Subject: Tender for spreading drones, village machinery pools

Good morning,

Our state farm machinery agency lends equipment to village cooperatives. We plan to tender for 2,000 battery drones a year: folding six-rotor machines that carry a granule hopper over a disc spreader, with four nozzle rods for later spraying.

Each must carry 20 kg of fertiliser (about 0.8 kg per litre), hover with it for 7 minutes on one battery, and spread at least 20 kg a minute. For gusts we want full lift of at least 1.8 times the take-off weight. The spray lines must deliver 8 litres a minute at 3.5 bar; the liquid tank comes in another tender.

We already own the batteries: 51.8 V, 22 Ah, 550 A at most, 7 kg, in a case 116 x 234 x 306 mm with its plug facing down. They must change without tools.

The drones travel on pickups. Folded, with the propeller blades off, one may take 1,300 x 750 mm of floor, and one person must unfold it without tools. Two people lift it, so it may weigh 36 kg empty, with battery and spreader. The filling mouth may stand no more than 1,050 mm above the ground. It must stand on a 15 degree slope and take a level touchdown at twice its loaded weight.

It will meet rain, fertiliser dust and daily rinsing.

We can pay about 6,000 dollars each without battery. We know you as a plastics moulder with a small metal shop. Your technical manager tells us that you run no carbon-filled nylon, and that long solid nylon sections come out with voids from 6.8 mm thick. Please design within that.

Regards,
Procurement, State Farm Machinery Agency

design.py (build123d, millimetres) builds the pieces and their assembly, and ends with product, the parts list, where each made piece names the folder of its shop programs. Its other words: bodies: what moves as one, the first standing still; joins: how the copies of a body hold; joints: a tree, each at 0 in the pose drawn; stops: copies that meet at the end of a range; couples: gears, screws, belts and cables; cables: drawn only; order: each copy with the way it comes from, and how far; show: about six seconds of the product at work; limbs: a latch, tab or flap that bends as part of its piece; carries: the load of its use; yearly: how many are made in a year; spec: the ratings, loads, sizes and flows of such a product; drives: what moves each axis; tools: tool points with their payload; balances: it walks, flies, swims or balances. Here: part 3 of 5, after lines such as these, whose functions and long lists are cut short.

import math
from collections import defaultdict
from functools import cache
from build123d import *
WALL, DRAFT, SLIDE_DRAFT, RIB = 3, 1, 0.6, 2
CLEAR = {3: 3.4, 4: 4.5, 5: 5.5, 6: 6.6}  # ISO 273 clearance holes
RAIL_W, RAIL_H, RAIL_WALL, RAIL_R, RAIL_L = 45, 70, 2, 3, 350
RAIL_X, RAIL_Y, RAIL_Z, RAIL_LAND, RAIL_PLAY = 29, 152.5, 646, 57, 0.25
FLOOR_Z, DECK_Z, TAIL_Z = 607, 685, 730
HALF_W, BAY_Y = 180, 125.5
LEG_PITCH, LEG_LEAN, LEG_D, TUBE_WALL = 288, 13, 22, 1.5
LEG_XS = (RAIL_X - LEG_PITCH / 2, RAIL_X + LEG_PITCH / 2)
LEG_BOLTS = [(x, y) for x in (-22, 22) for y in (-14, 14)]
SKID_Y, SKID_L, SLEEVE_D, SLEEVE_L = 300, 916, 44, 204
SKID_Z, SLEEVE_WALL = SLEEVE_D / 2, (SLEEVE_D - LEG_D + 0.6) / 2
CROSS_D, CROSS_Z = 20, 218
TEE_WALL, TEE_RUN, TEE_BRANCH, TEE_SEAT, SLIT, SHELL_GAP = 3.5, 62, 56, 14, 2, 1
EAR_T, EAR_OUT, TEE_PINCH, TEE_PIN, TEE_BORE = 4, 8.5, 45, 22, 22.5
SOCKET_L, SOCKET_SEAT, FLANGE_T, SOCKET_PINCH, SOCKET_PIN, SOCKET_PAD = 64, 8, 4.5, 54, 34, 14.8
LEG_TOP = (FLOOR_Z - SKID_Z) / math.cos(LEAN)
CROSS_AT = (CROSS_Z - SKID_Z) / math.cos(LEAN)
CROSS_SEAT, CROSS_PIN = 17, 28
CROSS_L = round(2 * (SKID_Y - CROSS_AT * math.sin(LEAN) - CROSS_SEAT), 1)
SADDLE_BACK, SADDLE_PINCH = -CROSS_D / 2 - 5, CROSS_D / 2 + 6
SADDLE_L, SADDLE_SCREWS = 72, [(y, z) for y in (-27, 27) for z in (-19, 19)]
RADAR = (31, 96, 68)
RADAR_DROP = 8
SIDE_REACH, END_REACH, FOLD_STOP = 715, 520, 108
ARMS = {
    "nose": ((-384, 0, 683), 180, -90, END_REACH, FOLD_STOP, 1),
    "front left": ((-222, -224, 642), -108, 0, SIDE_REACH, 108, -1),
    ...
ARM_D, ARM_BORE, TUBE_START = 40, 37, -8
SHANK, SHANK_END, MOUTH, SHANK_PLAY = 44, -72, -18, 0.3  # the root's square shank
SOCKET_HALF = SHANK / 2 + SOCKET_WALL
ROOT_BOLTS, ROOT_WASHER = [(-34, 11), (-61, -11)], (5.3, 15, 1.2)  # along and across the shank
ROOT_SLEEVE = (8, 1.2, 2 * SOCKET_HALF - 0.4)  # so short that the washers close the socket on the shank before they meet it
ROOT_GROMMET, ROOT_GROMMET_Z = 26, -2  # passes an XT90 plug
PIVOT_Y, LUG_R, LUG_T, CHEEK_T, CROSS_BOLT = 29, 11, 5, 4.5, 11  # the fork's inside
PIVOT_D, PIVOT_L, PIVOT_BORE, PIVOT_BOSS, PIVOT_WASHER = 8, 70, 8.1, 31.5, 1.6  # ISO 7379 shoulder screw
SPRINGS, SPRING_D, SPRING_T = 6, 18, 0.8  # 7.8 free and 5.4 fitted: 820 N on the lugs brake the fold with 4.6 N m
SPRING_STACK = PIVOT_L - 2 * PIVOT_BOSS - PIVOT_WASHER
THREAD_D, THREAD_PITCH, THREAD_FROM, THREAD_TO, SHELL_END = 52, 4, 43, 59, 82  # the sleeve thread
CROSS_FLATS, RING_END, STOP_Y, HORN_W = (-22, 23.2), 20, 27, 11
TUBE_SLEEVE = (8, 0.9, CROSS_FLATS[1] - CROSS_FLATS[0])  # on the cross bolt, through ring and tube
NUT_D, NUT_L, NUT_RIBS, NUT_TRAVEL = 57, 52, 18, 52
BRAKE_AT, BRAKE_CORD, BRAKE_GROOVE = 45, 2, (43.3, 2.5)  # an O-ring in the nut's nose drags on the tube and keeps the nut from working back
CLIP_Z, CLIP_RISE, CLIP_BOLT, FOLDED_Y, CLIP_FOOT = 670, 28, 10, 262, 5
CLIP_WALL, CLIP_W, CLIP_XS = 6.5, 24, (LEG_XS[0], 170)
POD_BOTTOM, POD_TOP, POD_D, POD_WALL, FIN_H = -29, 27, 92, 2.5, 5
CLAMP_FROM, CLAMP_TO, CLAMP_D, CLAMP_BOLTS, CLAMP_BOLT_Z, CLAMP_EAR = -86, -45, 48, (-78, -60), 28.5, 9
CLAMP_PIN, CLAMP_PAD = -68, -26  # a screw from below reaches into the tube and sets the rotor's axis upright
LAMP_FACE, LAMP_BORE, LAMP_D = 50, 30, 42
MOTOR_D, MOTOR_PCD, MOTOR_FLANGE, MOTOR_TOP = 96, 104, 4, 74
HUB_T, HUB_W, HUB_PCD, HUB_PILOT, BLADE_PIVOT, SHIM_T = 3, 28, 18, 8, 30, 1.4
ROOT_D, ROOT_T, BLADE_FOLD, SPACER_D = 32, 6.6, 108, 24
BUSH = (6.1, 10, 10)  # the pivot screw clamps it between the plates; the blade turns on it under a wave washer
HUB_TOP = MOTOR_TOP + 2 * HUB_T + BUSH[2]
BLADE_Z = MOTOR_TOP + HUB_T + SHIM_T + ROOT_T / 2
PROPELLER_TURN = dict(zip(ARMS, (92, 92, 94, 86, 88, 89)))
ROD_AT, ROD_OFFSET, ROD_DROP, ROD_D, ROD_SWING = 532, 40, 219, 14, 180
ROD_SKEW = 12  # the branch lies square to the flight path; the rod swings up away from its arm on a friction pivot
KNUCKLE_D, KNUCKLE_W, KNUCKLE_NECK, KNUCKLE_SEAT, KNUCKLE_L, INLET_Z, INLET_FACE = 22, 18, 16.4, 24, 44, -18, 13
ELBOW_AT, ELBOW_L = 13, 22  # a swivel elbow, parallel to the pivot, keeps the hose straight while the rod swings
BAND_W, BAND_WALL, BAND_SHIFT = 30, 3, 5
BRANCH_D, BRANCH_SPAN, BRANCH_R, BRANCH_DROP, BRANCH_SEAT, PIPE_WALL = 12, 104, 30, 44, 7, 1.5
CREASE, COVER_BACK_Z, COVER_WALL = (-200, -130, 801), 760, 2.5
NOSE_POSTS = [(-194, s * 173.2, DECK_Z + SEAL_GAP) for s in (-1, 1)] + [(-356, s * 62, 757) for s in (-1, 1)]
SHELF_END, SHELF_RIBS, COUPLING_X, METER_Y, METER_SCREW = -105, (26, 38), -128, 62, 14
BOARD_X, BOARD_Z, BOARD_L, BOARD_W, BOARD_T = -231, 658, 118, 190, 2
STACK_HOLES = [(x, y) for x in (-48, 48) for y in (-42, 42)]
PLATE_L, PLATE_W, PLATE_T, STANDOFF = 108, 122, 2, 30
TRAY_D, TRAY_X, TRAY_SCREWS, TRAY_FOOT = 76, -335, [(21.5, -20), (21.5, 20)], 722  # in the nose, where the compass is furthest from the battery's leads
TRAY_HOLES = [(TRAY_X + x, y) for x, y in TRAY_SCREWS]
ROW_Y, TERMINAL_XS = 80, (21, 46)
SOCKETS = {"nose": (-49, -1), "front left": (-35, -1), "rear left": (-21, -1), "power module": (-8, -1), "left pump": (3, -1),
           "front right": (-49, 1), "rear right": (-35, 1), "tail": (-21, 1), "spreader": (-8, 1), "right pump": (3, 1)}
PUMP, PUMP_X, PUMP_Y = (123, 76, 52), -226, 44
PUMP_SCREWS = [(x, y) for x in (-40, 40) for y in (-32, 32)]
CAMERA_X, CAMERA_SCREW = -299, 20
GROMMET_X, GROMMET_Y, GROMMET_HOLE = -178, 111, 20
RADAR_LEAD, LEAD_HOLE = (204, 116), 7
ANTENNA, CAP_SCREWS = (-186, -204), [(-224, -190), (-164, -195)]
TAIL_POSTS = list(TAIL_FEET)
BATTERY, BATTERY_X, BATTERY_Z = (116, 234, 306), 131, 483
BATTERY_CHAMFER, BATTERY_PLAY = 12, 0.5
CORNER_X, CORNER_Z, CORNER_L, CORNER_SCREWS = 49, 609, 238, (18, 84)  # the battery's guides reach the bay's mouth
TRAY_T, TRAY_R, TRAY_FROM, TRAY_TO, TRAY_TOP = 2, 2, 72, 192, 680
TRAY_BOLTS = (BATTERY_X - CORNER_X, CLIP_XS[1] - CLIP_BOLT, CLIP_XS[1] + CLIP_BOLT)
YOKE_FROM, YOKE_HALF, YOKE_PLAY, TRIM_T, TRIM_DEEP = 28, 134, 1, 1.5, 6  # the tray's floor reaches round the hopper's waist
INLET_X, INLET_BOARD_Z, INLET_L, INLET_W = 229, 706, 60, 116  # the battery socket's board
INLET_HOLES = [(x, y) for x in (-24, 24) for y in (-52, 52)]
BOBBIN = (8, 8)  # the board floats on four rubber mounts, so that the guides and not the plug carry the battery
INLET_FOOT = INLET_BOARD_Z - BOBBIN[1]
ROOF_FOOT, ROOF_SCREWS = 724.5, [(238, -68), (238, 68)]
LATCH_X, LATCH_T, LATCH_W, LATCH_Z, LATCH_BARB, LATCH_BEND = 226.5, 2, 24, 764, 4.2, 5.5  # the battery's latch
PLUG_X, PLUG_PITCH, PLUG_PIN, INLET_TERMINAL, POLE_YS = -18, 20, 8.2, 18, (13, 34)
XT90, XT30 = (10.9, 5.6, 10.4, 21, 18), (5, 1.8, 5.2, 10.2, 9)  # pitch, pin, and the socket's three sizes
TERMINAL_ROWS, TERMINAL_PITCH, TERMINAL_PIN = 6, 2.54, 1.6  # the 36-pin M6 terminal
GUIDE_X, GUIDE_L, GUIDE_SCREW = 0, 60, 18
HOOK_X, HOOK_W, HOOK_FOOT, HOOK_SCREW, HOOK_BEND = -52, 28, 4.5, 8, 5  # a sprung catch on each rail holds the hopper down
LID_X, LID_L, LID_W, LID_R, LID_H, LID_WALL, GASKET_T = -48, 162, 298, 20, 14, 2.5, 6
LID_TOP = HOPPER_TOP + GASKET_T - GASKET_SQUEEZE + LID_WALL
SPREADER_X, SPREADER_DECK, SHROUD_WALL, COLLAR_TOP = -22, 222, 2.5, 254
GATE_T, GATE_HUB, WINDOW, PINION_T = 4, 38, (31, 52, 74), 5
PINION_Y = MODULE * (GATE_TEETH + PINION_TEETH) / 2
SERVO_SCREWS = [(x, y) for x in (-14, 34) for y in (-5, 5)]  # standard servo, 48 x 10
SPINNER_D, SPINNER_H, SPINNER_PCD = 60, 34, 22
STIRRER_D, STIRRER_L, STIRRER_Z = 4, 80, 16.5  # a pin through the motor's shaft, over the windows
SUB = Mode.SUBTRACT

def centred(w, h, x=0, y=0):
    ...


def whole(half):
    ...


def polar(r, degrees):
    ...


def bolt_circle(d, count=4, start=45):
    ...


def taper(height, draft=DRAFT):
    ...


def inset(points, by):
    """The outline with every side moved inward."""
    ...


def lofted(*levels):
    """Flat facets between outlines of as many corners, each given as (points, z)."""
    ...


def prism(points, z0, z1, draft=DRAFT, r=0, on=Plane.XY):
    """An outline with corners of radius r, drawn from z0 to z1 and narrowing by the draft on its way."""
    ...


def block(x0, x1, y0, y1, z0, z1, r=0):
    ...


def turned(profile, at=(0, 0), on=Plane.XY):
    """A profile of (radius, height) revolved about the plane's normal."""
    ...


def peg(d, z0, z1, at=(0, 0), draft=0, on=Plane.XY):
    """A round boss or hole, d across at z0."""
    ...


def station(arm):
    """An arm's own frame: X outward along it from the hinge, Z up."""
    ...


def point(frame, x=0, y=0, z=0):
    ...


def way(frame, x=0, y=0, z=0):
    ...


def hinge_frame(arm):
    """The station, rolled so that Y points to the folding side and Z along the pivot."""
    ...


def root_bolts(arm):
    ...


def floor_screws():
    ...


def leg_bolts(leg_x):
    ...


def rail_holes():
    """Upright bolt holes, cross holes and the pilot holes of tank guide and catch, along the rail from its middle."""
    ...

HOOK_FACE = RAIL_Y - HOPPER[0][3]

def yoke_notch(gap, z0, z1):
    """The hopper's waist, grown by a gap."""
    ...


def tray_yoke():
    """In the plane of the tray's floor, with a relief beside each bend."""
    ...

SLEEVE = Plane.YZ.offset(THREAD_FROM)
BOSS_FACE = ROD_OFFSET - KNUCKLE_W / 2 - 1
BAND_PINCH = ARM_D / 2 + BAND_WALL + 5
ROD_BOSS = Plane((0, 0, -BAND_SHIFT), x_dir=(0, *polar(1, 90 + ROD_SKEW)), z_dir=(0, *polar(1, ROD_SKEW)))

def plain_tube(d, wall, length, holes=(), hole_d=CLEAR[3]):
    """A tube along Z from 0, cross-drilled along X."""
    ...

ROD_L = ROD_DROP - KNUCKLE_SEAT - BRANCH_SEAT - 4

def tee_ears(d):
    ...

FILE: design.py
# ---------------------------------------------------------------- boards and plates

def drilled_plate(length, width, thick, holes, hole_d=CLEAR[3]):
    with BuildPart() as plate:
        with BuildSketch():
            RectangleRounded(length, width, 4)
            with Locations(*holes):
                Circle(hole_d / 2, mode=SUB)
        extrude(amount=thick)
    return plate.part


def power_board(length, width, mounts, socket_pins, terminals):
    with BuildPart() as board:
        add(drilled_plate(length, width, BOARD_T, mounts, 3.2))
        add([peg(d, 0, BOARD_T, (x, y)) for x, y, d in socket_pins], mode=SUB)
        with Locations(*terminals), GridLocations(TERMINAL_PITCH, TERMINAL_PITCH, TERMINAL_ROWS, TERMINAL_ROWS):
            Hole(TERMINAL_PIN / 2)
    return board.part


def connector(name):
    return XT90 if name in ARMS else XT30


@cache
def make_distribution_board():
    pins = [(x, s * ROW_Y + k * connector(name)[0] / 2, connector(name)[1]) for name, (x, s) in SOCKETS.items() for k in (-1, 1)]
    return power_board(BOARD_L, BOARD_W, STACK_HOLES, pins, [(x, s * ROW_Y) for x in TERMINAL_XS for s in (-1, 1)])

@cache
def make_socket_board():
    pins = [(PLUG_X, s * PLUG_PITCH / 2, PLUG_PIN) for s in (-1, 1)]
    return power_board(INLET_L, INLET_W, INLET_HOLES, pins, [(INLET_TERMINAL, s * y) for y in POLE_YS for s in (-1, 1)])


@cache
def make_module_plate():
    return drilled_plate(PLATE_L, PLATE_W, PLATE_T, STACK_HOLES)


@cache
def make_receiver_tray():
    with BuildPart() as tray:
        with BuildSketch():
            Circle(TRAY_D / 2)
            with Locations(*TRAY_SCREWS):
                Circle(CLEAR[3] / 2, mode=SUB)
        extrude(amount=PLATE_T)
    return tray.part


# ---------------------------------------------------------------- bought units; sealed cases are drawn without their insides

def unit(solids, hollows=()):
    with BuildPart() as piece:
        add(solids)
        if hollows:
            add(hollows, mode=SUB)
    return piece.part


def hexagon(across_flats, z0, z1):
    return prism(bolt_circle(across_flats / math.cos(math.pi / 6), 6, 0), z0, z1, 0)


@cache
def make_ring(bore, outside, height):
    return plain_tube(outside, (outside - bore) / 2, height)


@cache
def make_button_screw(d, length):  # ISO 7380
    head, high, key = {3: (5.7, 1.65, 2), 4: (7.6, 2.2, 2.5), 5: (9.5, 2.75, 3), 6: (10.5, 3.3, 4)}[d]
    profile = [(0, -length), (0.4 * d, -length), (d / 2, 0.1 * d - length), (d / 2, 0), (head / 2, 0), (head / 2, 0.25 * high), (0.62 * key, high), (0, high)]
    return unit([turned(profile)], [hexagon(key, 0.3 * high, high)])


@cache
def make_cap_screw(d, length):  # ISO 4762
    head, key = {3: (5.5, 2.5), 4: (7, 3), 5: (8.5, 4)}[d]
    profile = [(0, -length), (0.4 * d, -length), (d / 2, 0.1 * d - length), (d / 2, 0), (head / 2, 0), (head / 2, d), (0, d)]
    return unit([turned(profile)], [hexagon(key, 0.45 * d, d)])


@cache
def make_tapping_screw(d, length):
    profile = [(0, -length), (0.1 * d, -length), (d / 2, 0.8 * d - length), (d / 2, 0), (0.95 * d, 0), (0.95 * d, 0.48 * d), (0.62 * d, 0.83 * d), (0, 0.83 * d)]
    return unit([turned(profile)], [prism(centred(*size), 0.4 * d, d, 0) for size in ((d, 0.2 * d), (0.2 * d, d))])


@cache
def make_locknut(d):  # ISO 10511
    flats, body, high = {3: (5.5, 2.4, 3.9), 4: (7, 3.2, 5), 5: (8, 4.7, 6.2), 6: (10, 5.2, 7)}[d]
    return unit([hexagon(flats, 0, body), peg(0.94 * flats, body, high, draft=20)], [peg(d, 0, high)])


@cache
def make_shoulder_screw():  # ISO 7379
    r, end = PIVOT_D / 2 - 0.01, -PIVOT_L - 11
    return unit([turned([(0, end), (2.4, end), (3, end + 0.6), (3, -PIVOT_L), (r, -PIVOT_L), (r, 0), (6.5, 0), (6.5, 5.5), (0, 5.5)])], [hexagon(4, 2.2, 5.5)])


@cache
def make_thumb_screw():  # DIN 653, M4 x 16
    knurl = [peg(0.8, 0, 3.5, at) for at in bolt_circle(16.2, 24)]
    return unit([turned([(0, -16), (1.6, -16), (2, -15.6), (2, 0), (8, 0), (8, 3.5), (0, 3.5)])], knurl)


@cache
def make_disc_springs():  # DIN 2093, stacked face to face and drawn as fitted
    bore, rim, step = PIVOT_D / 2 + 0.1, SPRING_D / 2, SPRING_STACK / SPRINGS
    gaps = [(bore - 0.1, rim - 0.6, k * step) if k % 2 else (rim + 0.1, bore + 1, k * step) for k in range(SPRINGS + 1)]
    return unit([make_ring(2 * bore, SPRING_D, SPRING_STACK)], [turned([(mouth, z - step + SPRING_T), (tip, z), (mouth, z + step - SPRING_T)]) for mouth, tip, z in gaps])


@cache
def make_wave_washer():  # drawn as the ring that it fills when fitted
    return make_ring(10.5, 20, BUSH[2] - ROOT_T - 2 * SHIM_T)


@cache
def make_o_ring():
    return unit([Solid.make_torus((ARM_D + BRAKE_CORD) / 2, BRAKE_CORD / 2)])


@cache
def make_rubber_mount():
    d, height = BOBBIN
    return unit([peg(d, 0, height), peg(3, -6, 0)], [peg(3, height - 4.5, height)])


@cache
def make_insert(d, length):
    return unit([peg(d + 1, -length, 0)], [peg(d, -length, 0)])


@cache
def make_disc_motor_stator():
    return unit([peg(SPINNER_D, 0, -8), peg(SPINNER_D - 8, -8, -25)], [peg(8.06, 0, -25)] + [peg(3, 0, -7, at) for at in bolt_circle(SPINNER_PCD)])


@cache
def make_disc_motor_rotor():
    r = SPINNER_D / 2
    profile = [(0, STIRRER_Z + 5), (3.5, STIRRER_Z + 5), (4, STIRRER_Z + 4.5), (4, -25.1), (r - 3.5, -25.1), (r - 3.5, -8.5), (r, -8.5), (r, -SPINNER_H),
               (4, -SPINNER_H), (4, -SPINNER_H - WALL), (0, -SPINNER_H - WALL)]
    return unit([turned(profile)], [peg(STIRRER_D, -5, 5, (0, STIRRER_Z), on=Plane.YZ)] + [peg(3, -SPINNER_H, 6.5 - SPINNER_H, at) for at in bolt_circle(SPINNER_PCD)])


@cache
def make_servo_case():
    return unit([block(-10, 30, -10, 10, 0, 38, 2), block(-17.5, 37.5, -9, 9, 10, 12.5, 2)], [peg(6.06, 0, 8)] + [peg(CLEAR[3], 10, 12.5, at) for at in SERVO_SCREWS])


@cache
def make_servo_shaft():
    end = -WALL - PINION_T
    return unit([peg(6, 7.9, end), peg(9, -0.1, -WALL)], [peg(3, end, 2), block(2.4, 4, -3, 3, end, -WALL)])


@cache
def make_standoff():
    return unit([hexagon(5.5, 0, STANDOFF), peg(3, -6, 0)], [peg(3, STANDOFF - 8, STANDOFF)])


BEARING, BEARING_ZS = (12, 24, 6), (POD_TOP, POD_TOP + 24)  # 6901
PHASES = [polar(24, angle) for angle in (-16, 0, 16)]
COIL_Z = POD_TOP + 7


@cache
def make_motor_base():
    top, ears = POD_TOP + MOTOR_FLANGE, bolt_circle(MOTOR_PCD)
    with BuildPart() as base:
        with BuildSketch(Plane.XY.offset(POD_TOP)):
            Circle(POD_D / 2)
            for angle in (45, 135):
                SlotCenterToCenter(MOTOR_PCD, 10, rotation=angle)
            with Locations(*ears):
                Circle(CLEAR[4] / 2, mode=SUB)
            with Locations(*PHASES):
                Circle(2.2, mode=SUB)
        extrude(amount=MOTOR_FLANGE)
        with PolarLocations(POD_D / 2, 4):  # air inlets
            add(block(-9, 1, -14, 14, POD_TOP + 1.5, top), mode=SUB)
        add(peg(30, top, BEARING_ZS[1] + BEARING[2]))
        add([peg(21, POD_TOP, 70)] + [peg(BEARING[1], z, z + BEARING[2]) for z in BEARING_ZS], mode=SUB)
    return base.part


@cache
def make_motor_stator():
    with BuildPart() as stator:
        with BuildSketch(Plane.XY.offset(COIL_Z)):
            Circle(28)
            with PolarLocations(34, 24):
                Rectangle(15, 6.4)
            Circle(15, mode=SUB)
        extrude(amount=21)
    return stator.part


@cache
def make_motor_bell():
    r, shaft, web = MOTOR_D / 2, BEARING[0] / 2, BEARING_ZS[1] + BEARING[2]
    with BuildPart() as bell:
        add(turned([(0, POD_TOP - 3.5), (shaft, POD_TOP - 3.5), (shaft, POD_TOP - 1.15), (4.5, POD_TOP - 1.15), (4.5, POD_TOP), (shaft, POD_TOP), (shaft, web),
                    (7.6, web), (7.6, web + 1), (r - 3.5, web + 1), (r - 3.5, POD_TOP + 5), (r - 1, POD_TOP + 5), (r - 1, web - 2), (r, web - 1), (r, 66), (r - 2, 68),
                    (r - 8, 68), (r - 12, 61), (16, 61), (15, MOTOR_TOP), (HUB_PILOT / 2, MOTOR_TOP), (HUB_PILOT / 2, HUB_TOP - 1),
                    (HUB_PILOT / 2 - 0.6, HUB_TOP - 0.4), (0, HUB_TOP - 0.4)]))
        with BuildSketch(Plane.XY.offset(COIL_Z + 2)):  # magnets
            with PolarLocations(r - 4.3, 28):
                Rectangle(2.6, 7.6)
        extrude(amount=17)
        with PolarLocations(r - 5, 8, 22.5):  # fan outlets
            add(block(-8, 8, -7, 7, 61.5, 64.5), mode=SUB)
        add([peg(3, MOTOR_TOP - 11, MOTOR_TOP, at) for at in bolt_circle(HUB_PCD)], mode=SUB)
    return bell.part


@cache
def make_circlip():  # DIN 6799, 9
    return unit([peg(18.5, 0, 1.1)], [peg(9, 0, 1.1), prism([(0, -3), (12, -5), (12, 5), (0, 3)], 0, 1.1, 0)])


ESC_TOP = POD_BOTTOM + POD_WALL + 14


@cache
def make_motor_controller():
    return unit([block(-33, 33, -20, 20, POD_BOTTOM + POD_WALL, ESC_TOP, 7), block(-12, 0, -17, 17, ESC_TOP, 3)])


@cache
def make_arm_lamp():
    r, face = LAMP_BORE / 2 - 0.03, LAMP_FACE
    profile = [(0, face - 9), (r + taper(face - 34, 2), face - 9), (r + taper(face - 25, 2), face), (19.5, face), (19, face + 9), (16, face + 13),
               (12, face + 14), (11, face + 13), (9, face + 14.5), (0, face + 15.5)]
    flutes = [prism(centred(*size), face + 10, face + 16, 0, on=Plane.YZ) for size in ((LAMP_D, 3), (3, LAMP_D))]
    return unit([turned(profile, on=Plane.YZ)], [flute.cut(peg(22, face, face + 16, on=Plane.YZ)) for flute in flutes])


@cache
def make_nozzle_body():
    return unit([peg(17, 10, -14), peg(13, -14, -22), peg(11, 0, 13, (0, -5), on=Plane.YZ), peg(17.6, 13, 24, (0, -5), 3, Plane.YZ)], [peg(BRANCH_D - 0.06, 0, 10), peg(6, 0, -22)])


@cache
def make_nozzle_cap():
    return unit([peg(22, -14, -26, draft=3), block(-3, 3, -17, 17, -25, -15, 2), peg(12, -26, -31, draft=10)], [peg(13, -14, -22), peg(3, -22, -31), block(-0.6, 0.6, -7, 7, -31, -29)])


@cache
def make_skid_plug():
    return unit([peg(LEG_D - 2 * TUBE_WALL + 0.08, -14, 0), peg(SLEEVE_D - 4, 0, 3, draft=30)], [peg(14, -14, 0)])


BATTERY_TOP, PLUG_TOP = BATTERY_Z + BATTERY[2], INLET_BOARD_Z + BOARD_T + 20
PLUG_DEEP, PLUG_SPARE, POLE_D, POLE_OUT = 16, 2, 8, 12  # the pack stands on the tray before its plug can bottom
HANDLE_Z, HANDLE_SCREWS = BATTERY_TOP - 4, [(BATTERY_X - 6, s * 85) for s in (-1, 1)]


@cache
def make_battery():
    length, width, _ = BATTERY
    back = BATTERY_X + length / 2
    with BuildPart() as battery:
        with BuildSketch(Plane.XY.offset(BATTERY_Z)) as plan:
            with Locations((BATTERY_X, 0)):
                Rectangle(length, width)
            chamfer(plan.vertices(), BATTERY_CHAMFER)
        extrude(amount=BATTERY[2])
        chamfer(battery.edges().group_by(Axis.Z)[-1], 7)
        chamfer(battery.edges().group_by(Axis.Z)[0], 4)
        hood = whole([(back - 10, -76), (back + 36, -58)])
        add(lofted((hood, 738), (hood, 770), (inset(hood, 9), 783)))
        pocket, mouth = centred(16.2, 36.2, INLET_X + PLUG_X), PLUG_TOP - PLUG_DEEP
        add(prism(inset(pocket, -3), 738, mouth, 0, 5))
        add([prism(pocket, PLUG_TOP + PLUG_SPARE, mouth, 0, 3), prism(pocket, mouth + 3, mouth, -30, 3)], mode=SUB)
        add([peg(POLE_D, PLUG_TOP, PLUG_TOP + POLE_OUT + PLUG_SPARE, (INLET_X + PLUG_X, s * PLUG_PITCH / 2)) for s in (-1, 1)], mode=SUB)
        add(block(LATCH_X - LATCH_BARB - 1, LATCH_X, -LATCH_W / 2 - 1, LATCH_W / 2 + 1, LATCH_Z - 0.3, BATTERY_TOP), mode=SUB)  # the latch's ledge
        add(prism(centred(34, 206, BATTERY_X - 6), HANDLE_Z, BATTERY_TOP, 0, 6), mode=SUB)
        add([peg(4, HANDLE_Z, HANDLE_Z - 8, at) for at in HANDLE_SCREWS], mode=SUB)
        add(prism(centred(54, 130, BATTERY_X - 4), BATTERY_TOP - 22, BATTERY_TOP, 0, 6), mode=SUB)
        add([prism(centred(9, 12, BATTERY_X - 41, y), BATTERY_TOP - 1.5, BATTERY_TOP, 0) for y in range(-32, 33, 16)], mode=SUB)  # charge lamps and key
        add([block(x - 1.5, x + 1.5, -92, 92, z, z + 62) for x in (back - length, back) for z in (505, 575, 645)], mode=SUB)
    return battery.part


@cache
def make_battery_handle():
    ends = [prism(centred(30, 30, *at), HANDLE_Z, HANDLE_Z + 9, 0, 5) for at in HANDLE_SCREWS]
    holes = [peg(d, HANDLE_Z + z, HANDLE_Z + 9, at) for at in HANDLE_SCREWS for d, z in ((CLEAR[4], 0), (8, 4))]
    return unit(ends + [prism(centred(24, 170, BATTERY_X - 6), HANDLE_Z + 1, HANDLE_Z + 7, 0)], holes)


@cache
def make_case(length, width, height, r=3):
    return unit([prism(centred(length, width), 0, height, 0, r)])


@cache
def make_battery_socket():
    body = [prism(centred(16, 36), 0, 18, 0, 3), prism(centred(16, 36), 18, 20, 30, 3)]
    return unit(body, [peg(POLE_D, 0, 20, (0, s * PLUG_PITCH / 2)) for s in (-1, 1)])


@cache
def make_battery_pole():
    r, tip = POLE_D / 2, 20 + POLE_OUT
    return unit([turned([(0, -BOARD_T - 1), (r, -BOARD_T - 1), (r, tip - 1.5), (r - 1, tip), (0, tip)])])


def keyed(w, h):
    """A plug's outline, with two corners cut so that it enters one way round."""
    cut = min(w, h) / 4
    return [(-w / 2, -h / 2), (w / 2, -h / 2), (w / 2, h / 2 - cut), (w / 2 - cut, h / 2), (cut - w / 2, h / 2), (-w / 2, h / 2 - cut)]


@cache
def make_power_socket(kind):
    *_, w, length, high = kind
    return unit([prism(keyed(w, length), 0, high, 0)], [prism(keyed(w - 2, length - 2), high / 2, high, 0)])


@cache
def make_power_plug(kind):
    *_, w, length, high = kind
    return unit([prism(keyed(w - 1.96, length - 1.96), high / 2, high, 0), prism(centred(w + 1, length), high, high + PLUG_GRIP, 0, 2)])


@cache
def make_signal_plug():
    return unit([prism(keyed(SIGNAL_PLUG[0] + 0.04, SIGNAL_PLUG[1] + 0.04), -3, SIGNAL_PLUG[2], 0)])


def port(name):
    """A socket of the flight controller, Z outward."""
    face, along = PORTS[name]
    at = (face[0] * CONTROLLER[0] / 2, along) if face[0] else (along, face[1] * CONTROLLER[1] / 2)
    return facing((*at, CONTROLLER[2] / 2), face, Vector(UP).cross(Vector(face)))


@cache
def make_flight_controller():
    return unit([make_case(*CONTROLLER)], [prism(keyed(*SIGNAL_PLUG[:2]), -3, 1, 0).moved(port(name)) for name in PORTS])


@cache
def make_spreader_controller():
    return unit([make_case(*SPREADER_BOX), peg(12, 0, 9).moved(SPREADER_PORT)], [prism(keyed(6.1, 6.1), 2, 9, 0).moved(SPREADER_PORT)])


@cache
def make_spreader_plug():  # M12, L-coded; its coupling ring is drawn as one with it
    return unit([turned([(6, 1), (8, 1), (8, 13), (7, 14), (7, 28), (5, SPREADER_PLUG), (0, SPREADER_PLUG), (0, 9), (6, 9)])])


@cache
def make_terminal():
    return unit([prism(centred(16, 16), 0, 9, 0)], [peg(6, 0, 9)])


@cache
def make_ring_lug(angled=False):
    barrel = peg(9, 2, 17, (13, 0)) if angled else peg(9, 11, 24, (0, 4), on=Plane.YZ)
    return unit([peg(13, 0, 2), block(0, 14, -4, 4, 0, 2), barrel], [peg(6.4, 0, 2)])


@cache
def make_pump():
    length, width, height = PUMP
    solids = [prism(centred(100, width), 0, -3, 0, 4), peg(46, -length / 2, 10, (0, -27), on=Plane.YZ), block(-40, 10, -12, 12, -10, 0),
              block(5, length / 2 - 12, -26, 26, -height, -2, 5), *[peg(17, 40, length / 2, (s * 16, -34), on=Plane.YZ) for s in (-1, 1)]]
    return unit(solids, [peg(CLEAR[4], 0, -3, at) for at in PUMP_SCREWS])


@cache
def make_flow_meter():
    solids = [prism(centred(32, 38), 0, -34, 0, 6), peg(14, -34, -44), *[peg(13, 0, 27, (-24, s * 8), on=Plane.ZX) for s in (-1, 1)]]
    return unit(solids, [peg(3, 0, -8, (0, s * METER_SCREW)) for s in (-1, 1)])


@cache
def make_tank_coupling():
    return unit([peg(16, 0, WALL + 5), prism(centred(24, 42), 0, -30, 0, 8), *[peg(17, -30, -44, (0, s * 11)) for s in (-1, 1)]], [peg(11, WALL + 5, -15)])


@cache
def make_thin_nut(d, flats, high):
    return unit([hexagon(flats, 0, high)], [peg(d, 0, high)])


@cache
def make_grommet(hole, wall):
    r = hole / 2
    return unit([turned([(r - 1.5, -2), (r + 2, -2), (r + 2, 0), (r, 0), (r, wall), (r + 1, wall), (r, wall + 2), (r - 1.5, wall + 2)])])


@cache
def make_edge_trim():
    band = yoke_notch(YOKE_PLAY + TRIM_T + TRIM_DEEP, -TRIM_T, TRAY_T + TRIM_T) & block(YOKE_FROM + 4, TRAY_FROM, -HALF_W, HALF_W, -5, 5)
    return unit([band], [yoke_notch(YOKE_PLAY, -5, 5), tray_yoke()])


LOOM, SIGNAL = (10, (4, -4), -6), (3, (-8, -4), 4)  # diameter, place in the arm's end, and place in the root's grommet
HOSE_D, HOSE_Z, TIE_AT, TIE_W = 8, -24.5, 250, 4.8  # the hose slides in its tie when the arm folds


@cache
def make_pod_grommet():
    plug = [peg(ARM_BORE + 0.6, CLAMP_TO - 6, CLAMP_TO, on=Plane.YZ), peg(30, CLAMP_TO, CLAMP_TO + 7, on=Plane.YZ)]
    return unit(plug, [peg(d + 0.1, CLAMP_TO - 6, CLAMP_TO + 7, at, on=Plane.YZ) for d, at, _ in (LOOM, SIGNAL)])


@cache
def make_root_grommet():
    r, back, front = ROOT_GROMMET / 2, MOUTH, MOUTH + CHEEK_T + 0.2
    profile = [(0, back - 2), (r, back - 2), (r + 1, back), (r, back), (r, front), (r + 1.5, front), (r + 1.5, front + 1.5), (0, front + 1.5)]
    return unit([turned(profile, (0, ROOT_GROMMET_Z), Plane.YZ)], [peg(d + 0.1, back - 3, front + 3, (0, z), on=Plane.YZ) for d, _, z in (LOOM, SIGNAL)])


@cache
def make_tube_bush():
    r, lip = ARM_BORE / 2 + 0.03, TUBE_START - 2.5
    return unit([turned([(r - 1, TUBE_START + 6), (r, TUBE_START + 5), (r, TUBE_START), (ARM_D / 2 - 0.2, TUBE_START), (ARM_D / 2 - 0.2, lip), (r, lip),
                         (r - 1.2, lip + 0.7), (r - 1.8, lip + 2.5)], on=Plane.YZ)])


@cache
def make_elbow_stud():
    return unit([peg(8, -6, ELBOW_AT - 4), hexagon(12, 0, 5)], [peg(5, -6, ELBOW_AT)])


@cache
def make_elbow_body():
    outlet = lambda d, start: peg(d, start, ELBOW_L, (0, ELBOW_AT), on=Plane.YZ)
    return unit([peg(14, 5.1, ELBOW_AT + 7), outlet(13, 0)], [peg(8.06, 5, ELBOW_AT - 3.9), peg(5.4, 5, ELBOW_AT + 3), outlet(5, 0), outlet(HOSE_D, 8)])


@cache
def make_hose_tie():
    with BuildPart() as tie:
        for strap, mode in ((1.2, Mode.ADD), (0, SUB)):
            r, small = ARM_D / 2 + strap, HOSE_D / 2 + 0.2 + strap
            slope = math.degrees(math.asin((r - small) / HOSE_Z))
            (a, b), (c, d) = polar(r, slope), polar(small, slope)
            with BuildSketch(Plane.YZ):
                Circle(r)
                Polygon((-a, b), (-c, d + HOSE_Z), (c, d + HOSE_Z), (a, b), align=None)
                with Locations((0, HOSE_Z)):
                    Circle(small)
            extrude(amount=TIE_W / 2, both=True, mode=mode)
    return tie.part


@cache
def make_camera():
    solids = [prism(centred(16, 2 * CAMERA_SCREW + 10), 0, -3, 0, 4), prism(centred(30, 28, -5), -2, -30, 0, 4), peg(18, -15, -27, (0, -17), 5, Plane.YZ)]
    return unit(solids, [peg(CLEAR[4], 0, -3, (0, s * CAMERA_SCREW)) for s in (-1, 1)])


@cache
def make_radar():
    """In its saddle's frame."""
    deep, wide, high = RADAR
    face, back = centred(wide, high, 0, -RADAR_DROP), SADDLE_BACK
    return unit([prism(face, back, back - 14, 0, 7), prism(inset(face, 1), back - 14, back - deep, 6, 6)], [peg(3, back, back - 8, at) for at in SADDLE_SCREWS])


@cache
def make_antenna():
    return unit([turned([(0, -9), (3, -9), (3, 0), (8, 0), (8, 5), (5.5, 9), (5.5, 34), (8, 38), (7.5, 86), (6, 88), (0, 88)])])


@cache
def make_satellite_receiver():
    return unit([turned([(0, 0), (26, 0), (26, 9), (22, 14), (12, 16), (0, 16)])])


# ---------------------------------------------------------------- where each copy goes, how it is joined, and in what order

PLACES, BODIES = defaultdict(list), defaultdict(list)
JOINS, JOINTS, STOPS, LIMBS, DRIVES, ORDER = [], [], [], [], [], []
UP, DOWN, AFT, FORE, LEFT, RIGHT = (0, 0, 1), (0, 0, -1), (1, 0, 0), (-1, 0, 0), (0, -1, 0), (0, 1, 0)


def facing(at, normal, x_dir=None):
    return Plane(at, x_dir=x_dir, z_dir=normal).location


def place(piece, at, body="frame"):
    PLACES[piece].append(at)
    BODIES[body].append(f"{piece}-{len(PLACES[piece])}")
    return BODIES[body][-1]


def fit(steps, piece, at, coming, travel, body="frame", to=None, by=None):
    """One copy, brought in along a straight line and perhaps joined to another."""
    name = place(piece, at, body)
    steps.append({"put": [name], "from": coming, "travel": travel})
    if to:
        JOINS.append([name, to, by])
    return name


def fit_group(steps, name, own_steps, coming, travel):
    steps += [{"group": name, "steps": own_steps}, {"put": ["@" + name], "from": coming, "travel": travel}]


def screws(steps, piece, seats, body="frame", grip=None, room=2):
    """Like screws, their heads on parallel seats; with a grip, each gets its locknut behind it."""
    size, length = piece.split()[-1].split("x")
    names = [place(piece, at, body) for at in seats]
    steps.append({"put": names, "from": way(seats[0], z=1), "travel": float(length) + room})
    if grip:
        nuts = [place(f"Locknut {size}", at * Pos(0, 0, -grip) * Rot(180, 0, 0), body) for at in seats]
        steps.append({"put": nuts, "from": way(seats[0], z=-1), "travel": float(length) - grip + 1})
    return names


def lock(names, tapped):
    JOINS.extend([name, tapped, "glue"] for name in names)


def hinge(name, on, moves, frame, **more):
    JOINTS.append({"name": name, "type": "hinge", "on": on, "moves": moves, "at": point(frame), "axis": way(frame, z=1), **more})


def build_frame():
    front = place("Front frame", Location())
    ORDER.append({"put": [front]})
    for at in NOSE_POSTS + [(BOARD_X + x, y, BOARD_Z) for x, y in STACK_HOLES] + [(*at, TRAY_FOOT) for at in TRAY_HOLES]:
        fit(ORDER, "Insert M3", Pos(*at), UP, 10, to=front, by="press")  # knurled and melted in
    for s, side in ((-1, "left"), (1, "right")):
        fit(ORDER, "Grommet", Pos(GROMMET_X, s * GROMMET_Y, FLOOR_Z), DOWN, 10, to=front, by="snap")
        sleeves = [place("Leg bolt sleeve", Pos(leg + x, s * RAIL_Y + y, RAIL_Z - RAIL_H / 2 + RAIL_WALL)) for leg in LEG_XS for x, y in LEG_BOLTS]
        steps = [{"put": [place("Rail", Pos(RAIL_X, s * RAIL_Y, RAIL_Z))]}, {"put": sleeves, "from": UP, "travel": RAIL_H}]
        fit_group(ORDER, f"{side} rail", steps, AFT, 70)
    rear = fit(ORDER, "Rear frame", Location(), AFT, 150)
    for at in TAIL_POSTS + [(INLET_X + x, y, INLET_FOOT) for x, y in INLET_HOLES] + [(*at, ROOF_FOOT) for at in ROOF_SCREWS]:
        fit(ORDER, "Insert M3", Pos(*at), UP, 10, to=rear, by="press")  # knurled and melted in
    fit(ORDER, "Small grommet", Pos(*RADAR_LEAD, FLOOR_Z), DOWN, 10, to=rear, by="snap")
    steps = [{"put": [tray := place("Battery tray", Pos(0, 0, BATTERY_Z - TRAY_T))]}]
    fit(steps, "Edge trim", Pos(0, 0, BATTERY_Z - TRAY_T), FORE, 45, to=tray, by="clamp")
    for s in (-1, 1):
        sleeves = [place("Cross bolt sleeve", facing((RAIL_X + x, s * BAY_Y, CLIP_Z), (0, s, 0))) for x in rail_holes()[1]]
        ORDER.append({"put": sleeves, "from": (0, s, 0), "travel": 60})
        for end in (-1, 1):
            at = facing((BATTERY_X + end * CORNER_X, s * (BAY_Y - TRAY_T), CORNER_Z), (0, -s, 0), (-end, 0, 0))
            fit(steps, "Battery guide", at, (0, -s, 0), 20)
            screws(steps, "Tapping screw 2.9x9.5", [facing((BATTERY_X + end * CORNER_X, s * BAY_Y, CORNER_Z - down), (0, s, 0)) for down in CORNER_SCREWS])
    fit_group(ORDER, "battery tray", steps, DOWN, 130)
    for s in (-1, 1):
        inward, tray_y = (0, -s, 0), BAY_Y - TRAY_T
        screws(ORDER, "Cap screw M4x65", [facing((TRAY_BOLTS[0], s * tray_y, CLIP_Z), inward)], grip=HALF_W - tray_y, room=22)
        for x, rise, y in ((CLIP_XS[0], 1, BAY_Y), (CLIP_XS[1], -1, tray_y)):
            fit(ORDER, "Arm clip", facing((x, s * HALF_W, CLIP_Z), (s * rise, 0, 0), (0, s, 0)), (0, s, 0), 20)
            head, size = (HALF_W + CLIP_FOOT, "Cap screw M4x65") if rise > 0 else (y, "Cap screw M4x70")
            screws(ORDER, size, [facing((x + k * CLIP_BOLT, s * head, CLIP_Z), (0, s * rise, 0), UP) for k in (-1, 1)], grip=HALF_W + CLIP_FOOT - y, room=22)
        guide = Pos(GUIDE_X, s * RAIL_Y, RAIL_Z + RAIL_H / 2) * Rot(0, 0, 90 + 90 * s)
        fit(ORDER, "Tank guide", guide, UP, 25)
        screws(ORDER, "Tapping screw 2.9x9.5", [guide * Pos(k * GUIDE_SCREW, 0, WALL) for k in (-1, 1)])
        catch = Pos(HOOK_X - GUIDE_X, 0) * guide
        name = fit(ORDER, "Tank catch", catch, (0, -s, 0), 40)
        screws(ORDER, "Tapping screw 2.9x9.5", [catch * Pos(k * HOOK_SCREW, 0, HOOK_FOOT) for k in (-1, 1)])
        LIMBS.append({"name": f"{'left' if s < 0 else 'right'} tank catch", "of": name, "at": point(catch, 0, HOOK_FACE - WALL / 2, -3), "axis": way(catch, -1),
                      "range": [0, HOOK_BEND], "box": [[-HOOK_W, 0, -120], [HOOK_W, HOOK_FACE + 10, -3]]})


def leg_frame(x, s):
    """On the skid's axis: Z up the leg, Y inboard."""
    return Pos(x, s * SKID_Y, SKID_Z) * Rot(0, 0, 90 + 90 * s) * Rot(-LEG_LEAN, 0, 0)


def pin_tee(steps, at, *more):
    grip = LEG_D + 2 * TEE_WALL + 0.6
    screws(steps, "Cap screw M3x35", [at * Pos(*pin, grip / 2) for pin in ((-TEE_PIN, 0), *more)], grip=grip)


def pinch_tee(steps, at, d):
    screws(steps, "Cap screw M3x16", [at * Pos(*ear, EAR_T + SLIT / 2) * Rot(0, 0, 30) for ear in tee_ears(d)], grip=2 * EAR_T + SLIT)


def build_landing_gear():
    legs = {}
    for x, end, out in zip(LEG_XS, ("front", "rear"), (-1, 1)):
        steps = [{"put": [bar := place("Crossbar", facing((x, -CROSS_L / 2, CROSS_Z), (0, 1, 0), AFT))]}]
        saddle = facing((x, 0, CROSS_Z), (-out, 0, 0), (0, -out, 0))
        fit(steps, "Radar saddle", saddle, (0, 1, 0), CROSS_L / 2 + SADDLE_L, to=bar, by="clamp")
        screws(steps, "Cap screw M3x16", [saddle * facing((0, EAR_T + SLIT / 2, SADDLE_PINCH), (0, 1, 0), AFT)], grip=2 * EAR_T + SLIT)
        for s in (-1, 1):
            leg = leg_frame(x, s)
            at = leg * facing((0, 0, CROSS_AT), FORE, UP)
            fit(steps, "Crossbar clamp right", at, way(at, z=-1), 20)
            legs[x, s] = fit(steps, "Leg", leg * Pos(0, 0, TEE_SEAT), way(at, z=1), 30)
            fit(steps, "Crossbar clamp left", at, way(at, z=1), 20)
            pinch_tee(steps, at * Rot(0, 0, -LEG_LEAN), CROSS_D)
            pin_tee(steps, at, polar(CROSS_PIN, 90 - LEG_LEAN))
            top = leg * Pos(0, 0, LEG_TOP)
            fit(steps, "Leg socket", top, way(leg, z=1), SOCKET_L, to=legs[x, s], by="clamp")
            screws(steps, "Cap screw M4x16", [top * facing((EAR_T + SLIT / 2, LEG_D / 2 + EAR_OUT, -SOCKET_PINCH), AFT, UP)], grip=2 * EAR_T + SLIT)
            screws(steps, "Cap screw M3x35", [top * facing((SOCKET_PAD, 0, -SOCKET_PIN), AFT)], grip=2 * SOCKET_PAD)
        fit_group(ORDER, f"{end} legs", steps, DOWN, 40)
        screws(ORDER, "Cap screw M5x90", [Pos(*at, DECK_Z) * Rot(0, 0, 30) for at in leg_bolts(x)], grip=DECK_Z - FLOOR_Z + FLANGE_T)
        fit(ORDER, "Radar", saddle, (out, 0, 0), 20)
        screws(ORDER, "Button screw M3x8", [saddle * Pos(u, v, SADDLE_BACK + WALL) for u, v in SADDLE_SCREWS], room=40)
    for s, side in ((-1, "left"), (1, "right")):
        inboard, along = way(leg_frame(0, s), y=1), way(leg_frame(0, s), z=1)
        steps, tees = [{"put": [skid := place("Skid", facing((RAIL_X - SKID_L / 2, s * SKID_Y, SKID_Z), AFT, inboard))]}], []
        for x, out in zip(LEG_XS, (-1, 1)):
            tees.append(facing((x, s * SKID_Y, SKID_Z), Vector(-out, 0, 0).cross(Vector(along)), (-out, 0, 0)))
            fit(steps, "Skid tee", tees[-1], (out, 0, 0), 360, to=legs[x, s], by="clamp")
            pin_tee(steps, tees[-1])
            end = facing((RAIL_X + out * SKID_L / 2, s * SKID_Y, SKID_Z), (out, 0, 0))
            fit(steps, "Skid sleeve", end * Pos(0, 0, -SLEEVE_L), (out, 0, 0), SLEEVE_L + 5, to=skid, by="press")  # foam, stretched on
            fit(steps, "Skid plug", end, (out, 0, 0), 20, to=skid, by="press")  # it grips by its ribs
        fit_group(ORDER, f"{side} skid", steps, tuple(-v for v in along), 60)
        for at in tees:
            pinch_tee(ORDER, at, LEG_D)


def build_propeller(arm, pod):
    rotor, blade = f"{arm} rotor", "Blade CCW" if ARMS[arm][5] > 0 else "Blade CW"
    hub = pod * Rot(0, 0, PROPELLER_TURN[arm])
    steps, pivots = [{"put": [place("Hub plate", hub * Pos(0, 0, MOTOR_TOP), rotor)]}], []
    fit(steps, "Hub spacer", hub * Pos(0, 0, MOTOR_TOP + HUB_T), UP, 10, rotor)
    for k in (1, 2):
        pivots.append(pivot := hub * Rot(0, 0, 180 * k) * Pos(BLADE_PIVOT, 0))
        fit(steps, "Blade bush", pivot * Pos(0, 0, MOTOR_TOP + HUB_T), UP, 10, rotor)
        shim = fit(steps, "Blade washer", pivot * Pos(0, 0, MOTOR_TOP + HUB_T), UP, 12, rotor)
        name = fit(steps, blade, pivot * Pos(0, 0, BLADE_Z), UP, 12, f"{arm} blade {k}")
        fit(steps, "Blade washer", pivot * Pos(0, 0, BLADE_Z + ROOT_T / 2), UP, 10, rotor)
        fit(steps, "Wave washer", pivot * Pos(0, 0, BLADE_Z + ROOT_T / 2 + SHIM_T), UP, 10, rotor)
        hinge(f"{arm} blade {k}", rotor, f"{arm} blade {k}", pivot * Pos(0, 0, BLADE_Z), range=[-BLADE_FOLD, BLADE_FOLD], holds_by=[shim, name])
    fit(steps, "Hub plate", hub * Pos(0, 0, HUB_TOP - HUB_T), UP, 10, rotor)
    screws(steps, "Button screw M6x25", [pivot * Pos(0, 0, HUB_TOP) for pivot in pivots], rotor, HUB_TOP - MOTOR_TOP)
    fit_group(ORDER, f"{arm} propeller", steps, UP, 40)
    lock(screws(ORDER, "Cap screw M3x25", [hub * Pos(x, y, HUB_TOP) for x, y in bolt_circle(HUB_PCD)], rotor), BODIES[rotor][0])


def rod_frame(arm, turns=0):
    """On the rod's pivot, which lies along Y; Z is up."""
    side = math.cos(math.radians(ARMS[arm][2]))
    return station(arm) * Pos(ROD_AT, 0) * Rot(0, 0, -side * ROD_SKEW) * Pos(0, side * ROD_OFFSET) * Rot(0, 0, turns * side * ROD_SKEW)


def elbow_frame(arm):
    """On the knuckle's port: Z away from the arm, X toward the body."""
    side = math.cos(math.radians(ARMS[arm][2]))
    return rod_frame(arm) * facing((0, side * INLET_FACE, INLET_Z), (0, side, 0), FORE)

def build_rod(steps, arm, joint, tube):
    band = joint * facing((ROD_AT + BAND_SHIFT, 0, 0), AFT, DOWN)
    boss = band * ROD_BOSS.offset(BOSS_FACE).location
    body, rod, side = f"{arm} arm", f"{arm} rod", way(boss, z=1)
    clamp = fit(steps, "Rod clamp", band, way(joint, 1), 160, body, tube, "clamp")
    screws(steps, "Cap screw M3x16", [facing(point(joint, ROD_AT + BAND_SHIFT, -BAND_PINCH), UP, way(joint, 1)) * Pos(0, 0, EAR_T + SLIT / 2)], body, 2 * EAR_T + SLIT)
    insert = fit(steps, "Insert M5", boss, side, 12, body, clamp, "press")  # knurled and melted in
    washer = fit(steps, "Rod washer", boss, side, 5, body)
    top = rod_frame(arm)
    low = rod_frame(arm, 2) * Pos(0, 0, -ROD_DROP)
    own = [{"put": [knuckle := place("Rod knuckle", top * Rot(0, 0, ARMS[arm][2]), rod)]}]
    elbow = [place("Elbow stud", elbow_frame(arm), rod), place("Elbow body", elbow_frame(arm), f"{arm} elbow")]
    own.append({"put": elbow, "from": side, "travel": 10})
    pipe = fit(own, "Drop rod", top * Pos(0, 0, -KNUCKLE_SEAT - ROD_L), DOWN, 25, rod, knuckle, "glue")
    tee = fit(own, "Rod tee", low, DOWN, 25, rod, pipe, "glue")
    for turn in (0, 180):
        at = low * Rot(0, 0, turn)
        branch = fit(own, "Nozzle branch", at, way(at, 1), 25, rod, tee, "glue")
        fit(own, "Nozzle body", at * Pos(BRANCH_SPAN, 0, -BRANCH_DROP), DOWN, 15, rod, branch, "press")  # push-in collet and O-ring
        fit(own, "Nozzle cap", at * Pos(BRANCH_SPAN, 0, -BRANCH_DROP) * Rot(0, 0, 80), DOWN, 12, rod)
    fit_group(steps, rod, own, side, 20)
    lock(screws(steps, "Button screw M5x25", [boss * Pos(0, 0, KNUCKLE_W + 1)], body), insert)
    hinge(rod, body, rod, top * Rot(-90, 0, 0), range=[0, ROD_SWING], holds_by=[washer, knuckle])
    hinge(f"{arm} elbow", rod, f"{arm} elbow", elbow_frame(arm), holds_by=elbow)


def build_pivot(steps, head):
    """The locknut tightens on the screw's shoulder, so that the disc springs alone set the fold's friction."""
    fit(steps, "Pivot screw", head, way(head, z=1), PIVOT_L + 12)
    stack = (("Washer M8", 2 * PIVOT_BOSS), ("Disc springs", PIVOT_L - SPRING_STACK), ("Washer M6", PIVOT_L), ("Locknut M6", PIVOT_L + PIVOT_WASHER))
    for piece, down in stack:
        fit(steps, piece, head * Rot(180, 0, 0) * Pos(0, 0, down), way(head, z=-1), PIVOT_L + 12 - down)


def bolt_root(arm):
    washer, seats = ROOT_WASHER[2], [Pos(*at, ARMS[arm][0][2]) for at in root_bolts(arm)]
    ORDER.append({"put": [place("Root bolt sleeve", at * Pos(0, 0, -ROOT_SLEEVE[2] / 2)) for at in seats], "from": UP, "travel": 55})
    for piece, turn, z, travel in (("Large washer M5", 0, 0, 5), ("Cap screw M5x65", 0, washer, 67), ("Large washer M5", 180, 0, 13), ("Locknut M5", 180, washer, 12)):
        names = [place(piece, at * Rot(turn, 0, 0) * Pos(0, 0, SOCKET_HALF + z)) for at in seats]
        ORDER.append({"put": names, "from": DOWN if turn else UP, "travel": travel})


def build_arm(arm):
    _, _, roll, reach, fold, _ = ARMS[arm]
    joint, pod = hinge_frame(arm), station(arm) * Pos(reach, 0)
    body, rotor, out, side_arm = f"{arm} arm", f"{arm} rotor", way(joint, 1), reach == SIDE_REACH
    steps = [{"put": [half := place("Hinge half", joint, body)]}]
    tube = fit(steps, "Side arm tube" if side_arm else "End arm tube", station(arm), out, 95, body)
    fit(steps, "Tube bush", joint, way(joint, -1), 12, body, tube, "press")
    cross = joint * facing((CROSS_BOLT, CROSS_FLATS[0], 0), LEFT, UP)
    fit(steps, "Tube bolt sleeve", cross * Pos(0, 0, -TUBE_SLEEVE[2]), way(cross, z=1), 50, body)
    screws(steps, "Button screw M6x55", [cross], body, TUBE_SLEEVE[2])
    own = [{"put": [root := place("Hinge root" if side_arm else "End hinge root", joint)]}]
    fit(own, "Root grommet", joint, out, 10, to=root, by="snap")
    fit_group(steps, f"{arm} root", own, way(joint, y=-1), 80)
    pivot = joint * Pos(0, PIVOT_Y)
    build_pivot(steps, pivot * Rot(180 * (roll == 180), 0, 0) * Pos(0, 0, PIVOT_BOSS))
    sleeve = joint * SLEEVE.location
    own = [{"put": [nut := place("Sleeve nut", sleeve, f"{arm} sleeve")]}]
    brake = fit(own, "Nut O-ring", sleeve * Pos(0, 0, BRAKE_AT), way(joint, -1), NUT_L, f"{arm} sleeve")
    steps += [{"group": f"{arm} nut", "steps": own},
              {"put": [f"@{arm} nut"], "path": [way(joint, NUT_TRAVEL), way(joint, reach)], "lead": THREAD_PITCH, "at": point(sleeve)}]
    turns = 360 * NUT_TRAVEL / THREAD_PITCH
    first = {f"{arm} sleeve": turns}
    if side_arm:  # the rear arm crosses first, with its rod swung up
        rear = "rear " + arm.split()[1]
        first |= {f"{rear} sleeve": turns, f"{rear} rod": ROD_SWING, f"{rear} elbow": ROD_SWING} | ({} if arm == rear else {f"{rear} fold": ARMS[rear][4]})
        clip = f"Arm clip-{1 + 2 * ('right' in arm) + ('front' in arm)}"
    hinge(f"{arm} fold", "frame", body, pivot, range=[0, fold], after=first, holds_by=[nut, root])
    JOINTS.append({"name": f"{arm} sleeve", "type": "screw", "on": body, "moves": f"{arm} sleeve", "at": point(sleeve), "axis": out,
                   "pitch": THREAD_PITCH, "range": [0, turns], "comes_out": True, "holds_by": [brake, tube]})
    STOPS.append({"joint": f"{arm} fold", "at": 0, "between": [half, root]})
    STOPS.append({"joint": f"{arm} fold", "at": fold, "between": [tube, clip] if side_arm else [half, root]})
    if side_arm:
        steps.append({"put": [tie := place("Hose tie", station(arm) * Pos(TIE_AT, 0), body)], "in_place": "tied"})
        JOINS.append([tie, tube, "tie"])
        build_rod(steps, arm, joint, tube)
    fit(steps, "Pod grommet", pod, out, 10, body, tube, "press")  # its ribs are squeezed in the tube
    mount = fit(steps, "Motor mount", pod, out, 50, body, tube, "clamp")
    lock(screws(steps, "Cap screw M4x10", [pod * facing((CLAMP_PIN, 0, CLAMP_PAD), DOWN)], body), mount)
    screws(steps, "Cap screw M4x25", [pod * facing((x, CLAMP_EAR, CLAMP_BOLT_Z), (0, 1, 0), AFT) for x in CLAMP_BOLTS], body, 2 * CLAMP_EAR)
    fit(steps, "Motor controller", pod, UP, 60, body, mount, "glue")  # bedded in heat-conducting silicone
    fit(steps, "Arm lamp", pod, out, 15, body, mount, "glue")  # set in neutral-curing (alkoxy) silicone sealant
    motor = [place("Motor base", pod, body), place("Motor stator", pod, body), place("Motor bell", pod * Rot(0, 0, PROPELLER_TURN[arm]), rotor), place("Motor circlip", pod * Pos(0, 0, POD_TOP - 1.1), rotor)]
    for z in BEARING_ZS:
        motor += [place("Bearing outer ring", pod * Pos(0, 0, z), body), place("Bearing inner ring", pod * Pos(0, 0, z), rotor)]
    steps.append({"put": motor, "from": UP, "travel": 20})
    lock(screws(steps, "Cap screw M4x10", [pod * Pos(x, y, POD_TOP + MOTOR_FLANGE) for x, y in bolt_circle(MOTOR_PCD)], body), mount)
    hinge(rotor, body, rotor, pod * Pos(0, 0, POD_TOP + 15))
    DRIVES.append({"joint": rotor, "by": [motor[1], motor[2]], "rated": 4, "peak": 8, "speed": 4400 * 6})
    fit_group(ORDER, body, steps, out, 60)
    bolt_root(arm)
    if "front" in arm:
        top, s = DECK_Z + PLATE_T, 1 if "left" in arm else -1
        at = Pos(ANTENNA[0], s * ANTENNA[1], top)
        cap = [{"put": [place("Wing cap", Pos(0, 0, DECK_Z) if s > 0 else Pos(0, 0, top) * Rot(180, 0, 0))]}]
        fit(cap, "Antenna", at, UP, 12)
        fit(cap, "Antenna nut", at * Pos(0, 0, -PLATE_T) * Rot(180, 0, 0), DOWN, 10)
        fit_group(ORDER, f"{arm} wing cap", cap, UP, 15)
        screws(ORDER, "Tapping screw 2.9x9.5", [Pos(x, s * y, top) for x, y in CAP_SCREWS])


BOARD = Pos(BOARD_X, 0, BOARD_Z + BOARD_T)
INLET = Pos(INLET_X, 0, INLET_BOARD_Z + BOARD_T)
# Each rail carries a minus and a plus lead, one above the other: (side, pole): the lugs at the two ends
LUGS = {(s, pole): (BOARD * Pos(x, s * ROW_Y, 9) * Rot(0, 0, 90 * s), INLET * Pos(INLET_TERMINAL, pole * POLE_YS[s == pole], 9))
        for s in (-1, 1) for pole, x in zip((-1, 1), TERMINAL_XS)}
STOREY, TRAY_Z = STANDOFF + PLATE_T, TRAY_FOOT + STANDOFF + PLATE_T
CONTROLLER, POWER_MODULE, RECEIVER = (72, 48, 18), (36, 54, 14), (36, 56, 14)
CONTROLLER_AT, POWER_MODULE_AT, RECEIVER_AT = BOARD * Pos(0, 0, STOREY), BOARD * Pos(-26, 0, 2 * STOREY), BOARD * Pos(26, 0, 2 * STOREY)
SIGNAL_PLUG, PLUG_GRIP, PORT_PITCH = (5.6, 4, 5), 12, 8
PORTS = {name: (face, (k - (len(row) - 1) / 2) * PORT_PITCH) for face, row in (
    (FORE, ("nose", "satellite receiver")), (AFT, ("radio receiver",)),
    (LEFT, ("power module", "front left", "rear left", "left pump", "camera", "left meter")),
    (RIGHT, ("front right", "rear right", "tail", "rear radar", "right pump", "spreader", "front radar", "right meter"))) for k, name in enumerate(row)}


def build_electrics():
    # The pins of the small sockets and of the terminals are not drawn
    board = fit(ORDER, "Distribution board", BOARD * Pos(0, 0, -BOARD_T), UP, 150)
    for name, (x, s) in SOCKETS.items():
        size = "Power" if name in ARMS else "Small power"
        # The keyed end is minus: it points to the right on an XT90, and outboard, away from its fuse, on an XT30
        at = BOARD * Pos(x, s * ROW_Y) * Rot(0, 0, 180 if s < 0 and name not in ARMS else 0)
        socket = fit(ORDER, f"{size} socket", at, UP, 20, to=board, by="solder")
        fit(ORDER, f"{size} plug", at, UP, 12, to=socket, by="press")  # held by its sprung contacts
    ORDER.append({"put": [place("Rubber mount", Pos(INLET_X + x, y, INLET_FOOT)) for x, y in INLET_HOLES], "from": UP, "travel": 10})
    inlet = fit(ORDER, "Socket board", INLET * Pos(0, 0, -BOARD_T), UP, 40)
    poles = [place("Battery pole", INLET * Pos(PLUG_X, s * PLUG_PITCH / 2)) for s in (-1, 1)]
    ORDER.append({"put": [socket := place("Battery socket", INLET * Pos(PLUG_X, 0)), *poles], "from": UP, "travel": 20})
    JOINS.append([socket, inlet, "solder"])
    screws(ORDER, "Button screw M3x6", [INLET * Pos(*at) for at in INLET_HOLES])
    for ends in LUGS.values():
        for at, on, lug in zip(ends, (board, inlet), ("Angled ring lug", "Ring lug")):
            fit(ORDER, "Terminal", at * Pos(0, 0, -9), UP, 20, to=on, by="solder")
            fit(ORDER, lug, at, UP, 20)
            fit(ORDER, "Spring washer", at * Pos(0, 0, 2), UP, 20)
            screws(ORDER, "Button screw M6x10", [at * Pos(0, 0, 2.5)])
    fit(ORDER, "Terminal cover", Location(), UP, 25)
    screws(ORDER, "Button screw M3x8", [Pos(*at, ROOF_FOOT + WALL) for at in ROOF_SCREWS])

    def standoffs(seats):
        ORDER.append({"put": [place("Standoff", at) for at in seats], "from": UP, "travel": 10})

    standoffs([BOARD * Pos(*at) for at in STACK_HOLES])
    lower = fit(ORDER, "Module plate", BOARD * Pos(0, 0, STANDOFF), UP, 80)
    controller = fit(ORDER, "Flight controller", CONTROLLER_AT, UP, 30, to=lower, by="glue")
    for name in PORTS:
        fit(ORDER, "Signal plug", CONTROLLER_AT * port(name), PORTS[name][0], 5, to=controller, by="press")  # held by its sprung contacts
    standoffs([BOARD * Pos(*at, STOREY) for at in STACK_HOLES])
    upper = fit(ORDER, "Module plate", BOARD * Pos(0, 0, STOREY + STANDOFF), UP, 80)
    screws(ORDER, "Button screw M3x8", [BOARD * Pos(*at, 2 * STOREY) for at in STACK_HOLES])
    fit(ORDER, "Power module", POWER_MODULE_AT, UP, 30, to=upper, by="glue")
    fit(ORDER, "Radio receiver", RECEIVER_AT, UP, 30, to=upper, by="glue")
    standoffs([Pos(*at, TRAY_FOOT) for at in TRAY_HOLES])
    tray = fit(ORDER, "Receiver tray", Pos(TRAY_X, 0, TRAY_Z - PLATE_T), UP, 30)
    screws(ORDER, "Button screw M3x8", [Pos(*at, TRAY_Z) for at in TRAY_HOLES])
    fit(ORDER, "Satellite receiver", Pos(TRAY_X, 0, TRAY_Z), UP, 20, to=tray, by="glue")
    fit(ORDER, "Camera", Pos(CAMERA_X, 0, FLOOR_Z), DOWN, 20)
    # The coupling stays shut under the hopper; it opens for the spraying version's liquid tank
    fit(ORDER, "Tank coupling", Pos(COUPLING_X, 0, DECK_Z - WALL), DOWN, 130)
    fit(ORDER, "Coupling nut", Pos(COUPLING_X, 0, DECK_Z), UP, 10)
    for s in (-1, 1):
        fit(ORDER, "Pump", Pos(PUMP_X, s * PUMP_Y, FLOOR_Z), DOWN, 20)
        fit(ORDER, "Flow meter", Pos(COUPLING_X, s * METER_Y, DECK_Z - WALL) * Rot(0, 0, 90 - 90 * s), DOWN, 130)
        screws(ORDER, "Button screw M3x8", [Pos(COUPLING_X, s * METER_Y + k * METER_SCREW, DECK_Z) for k in (-1, 1)])
    screws(ORDER, "Tapping screw 3.9x13", [facing((x, y, FLOOR_Z - 3), DOWN) for x, y in floor_screws()])
    fit(ORDER, "Nose seal", Location(), UP, 100, to="Front frame-1", by="glue")
    fit(ORDER, "Tail seal", Location(), UP, 30, to="Rear frame-1", by="glue")
    fit(ORDER, "Nose cover", Location(), UP, 100)
    fit(ORDER, "Tail cover", Location(), UP, 30)
    screws(ORDER, "Button screw M3x8", [Pos(x, y, z + COVER_WALL) for x, y, z in NOSE_POSTS + TAIL_POSTS])


SPREADER = Pos(SPREADER_X, 0)
SERVO = SPREADER * Pos(0, PINION_Y, SPREADER_DECK)
SPREADER_BOX, SPREADER_BOX_AT = (34, 30, 22), SPREADER * Pos(-38, PINION_Y + 6, SPREADER_DECK)
SPREADER_PORT, SPREADER_PLUG = facing((0, SPREADER_BOX[1] / 2, SPREADER_BOX[2] / 2), RIGHT, FORE), 36
LID = Pos(LID_X, 0, LID_TOP)
CATCH_BEND, LID_SWING = 6, 201
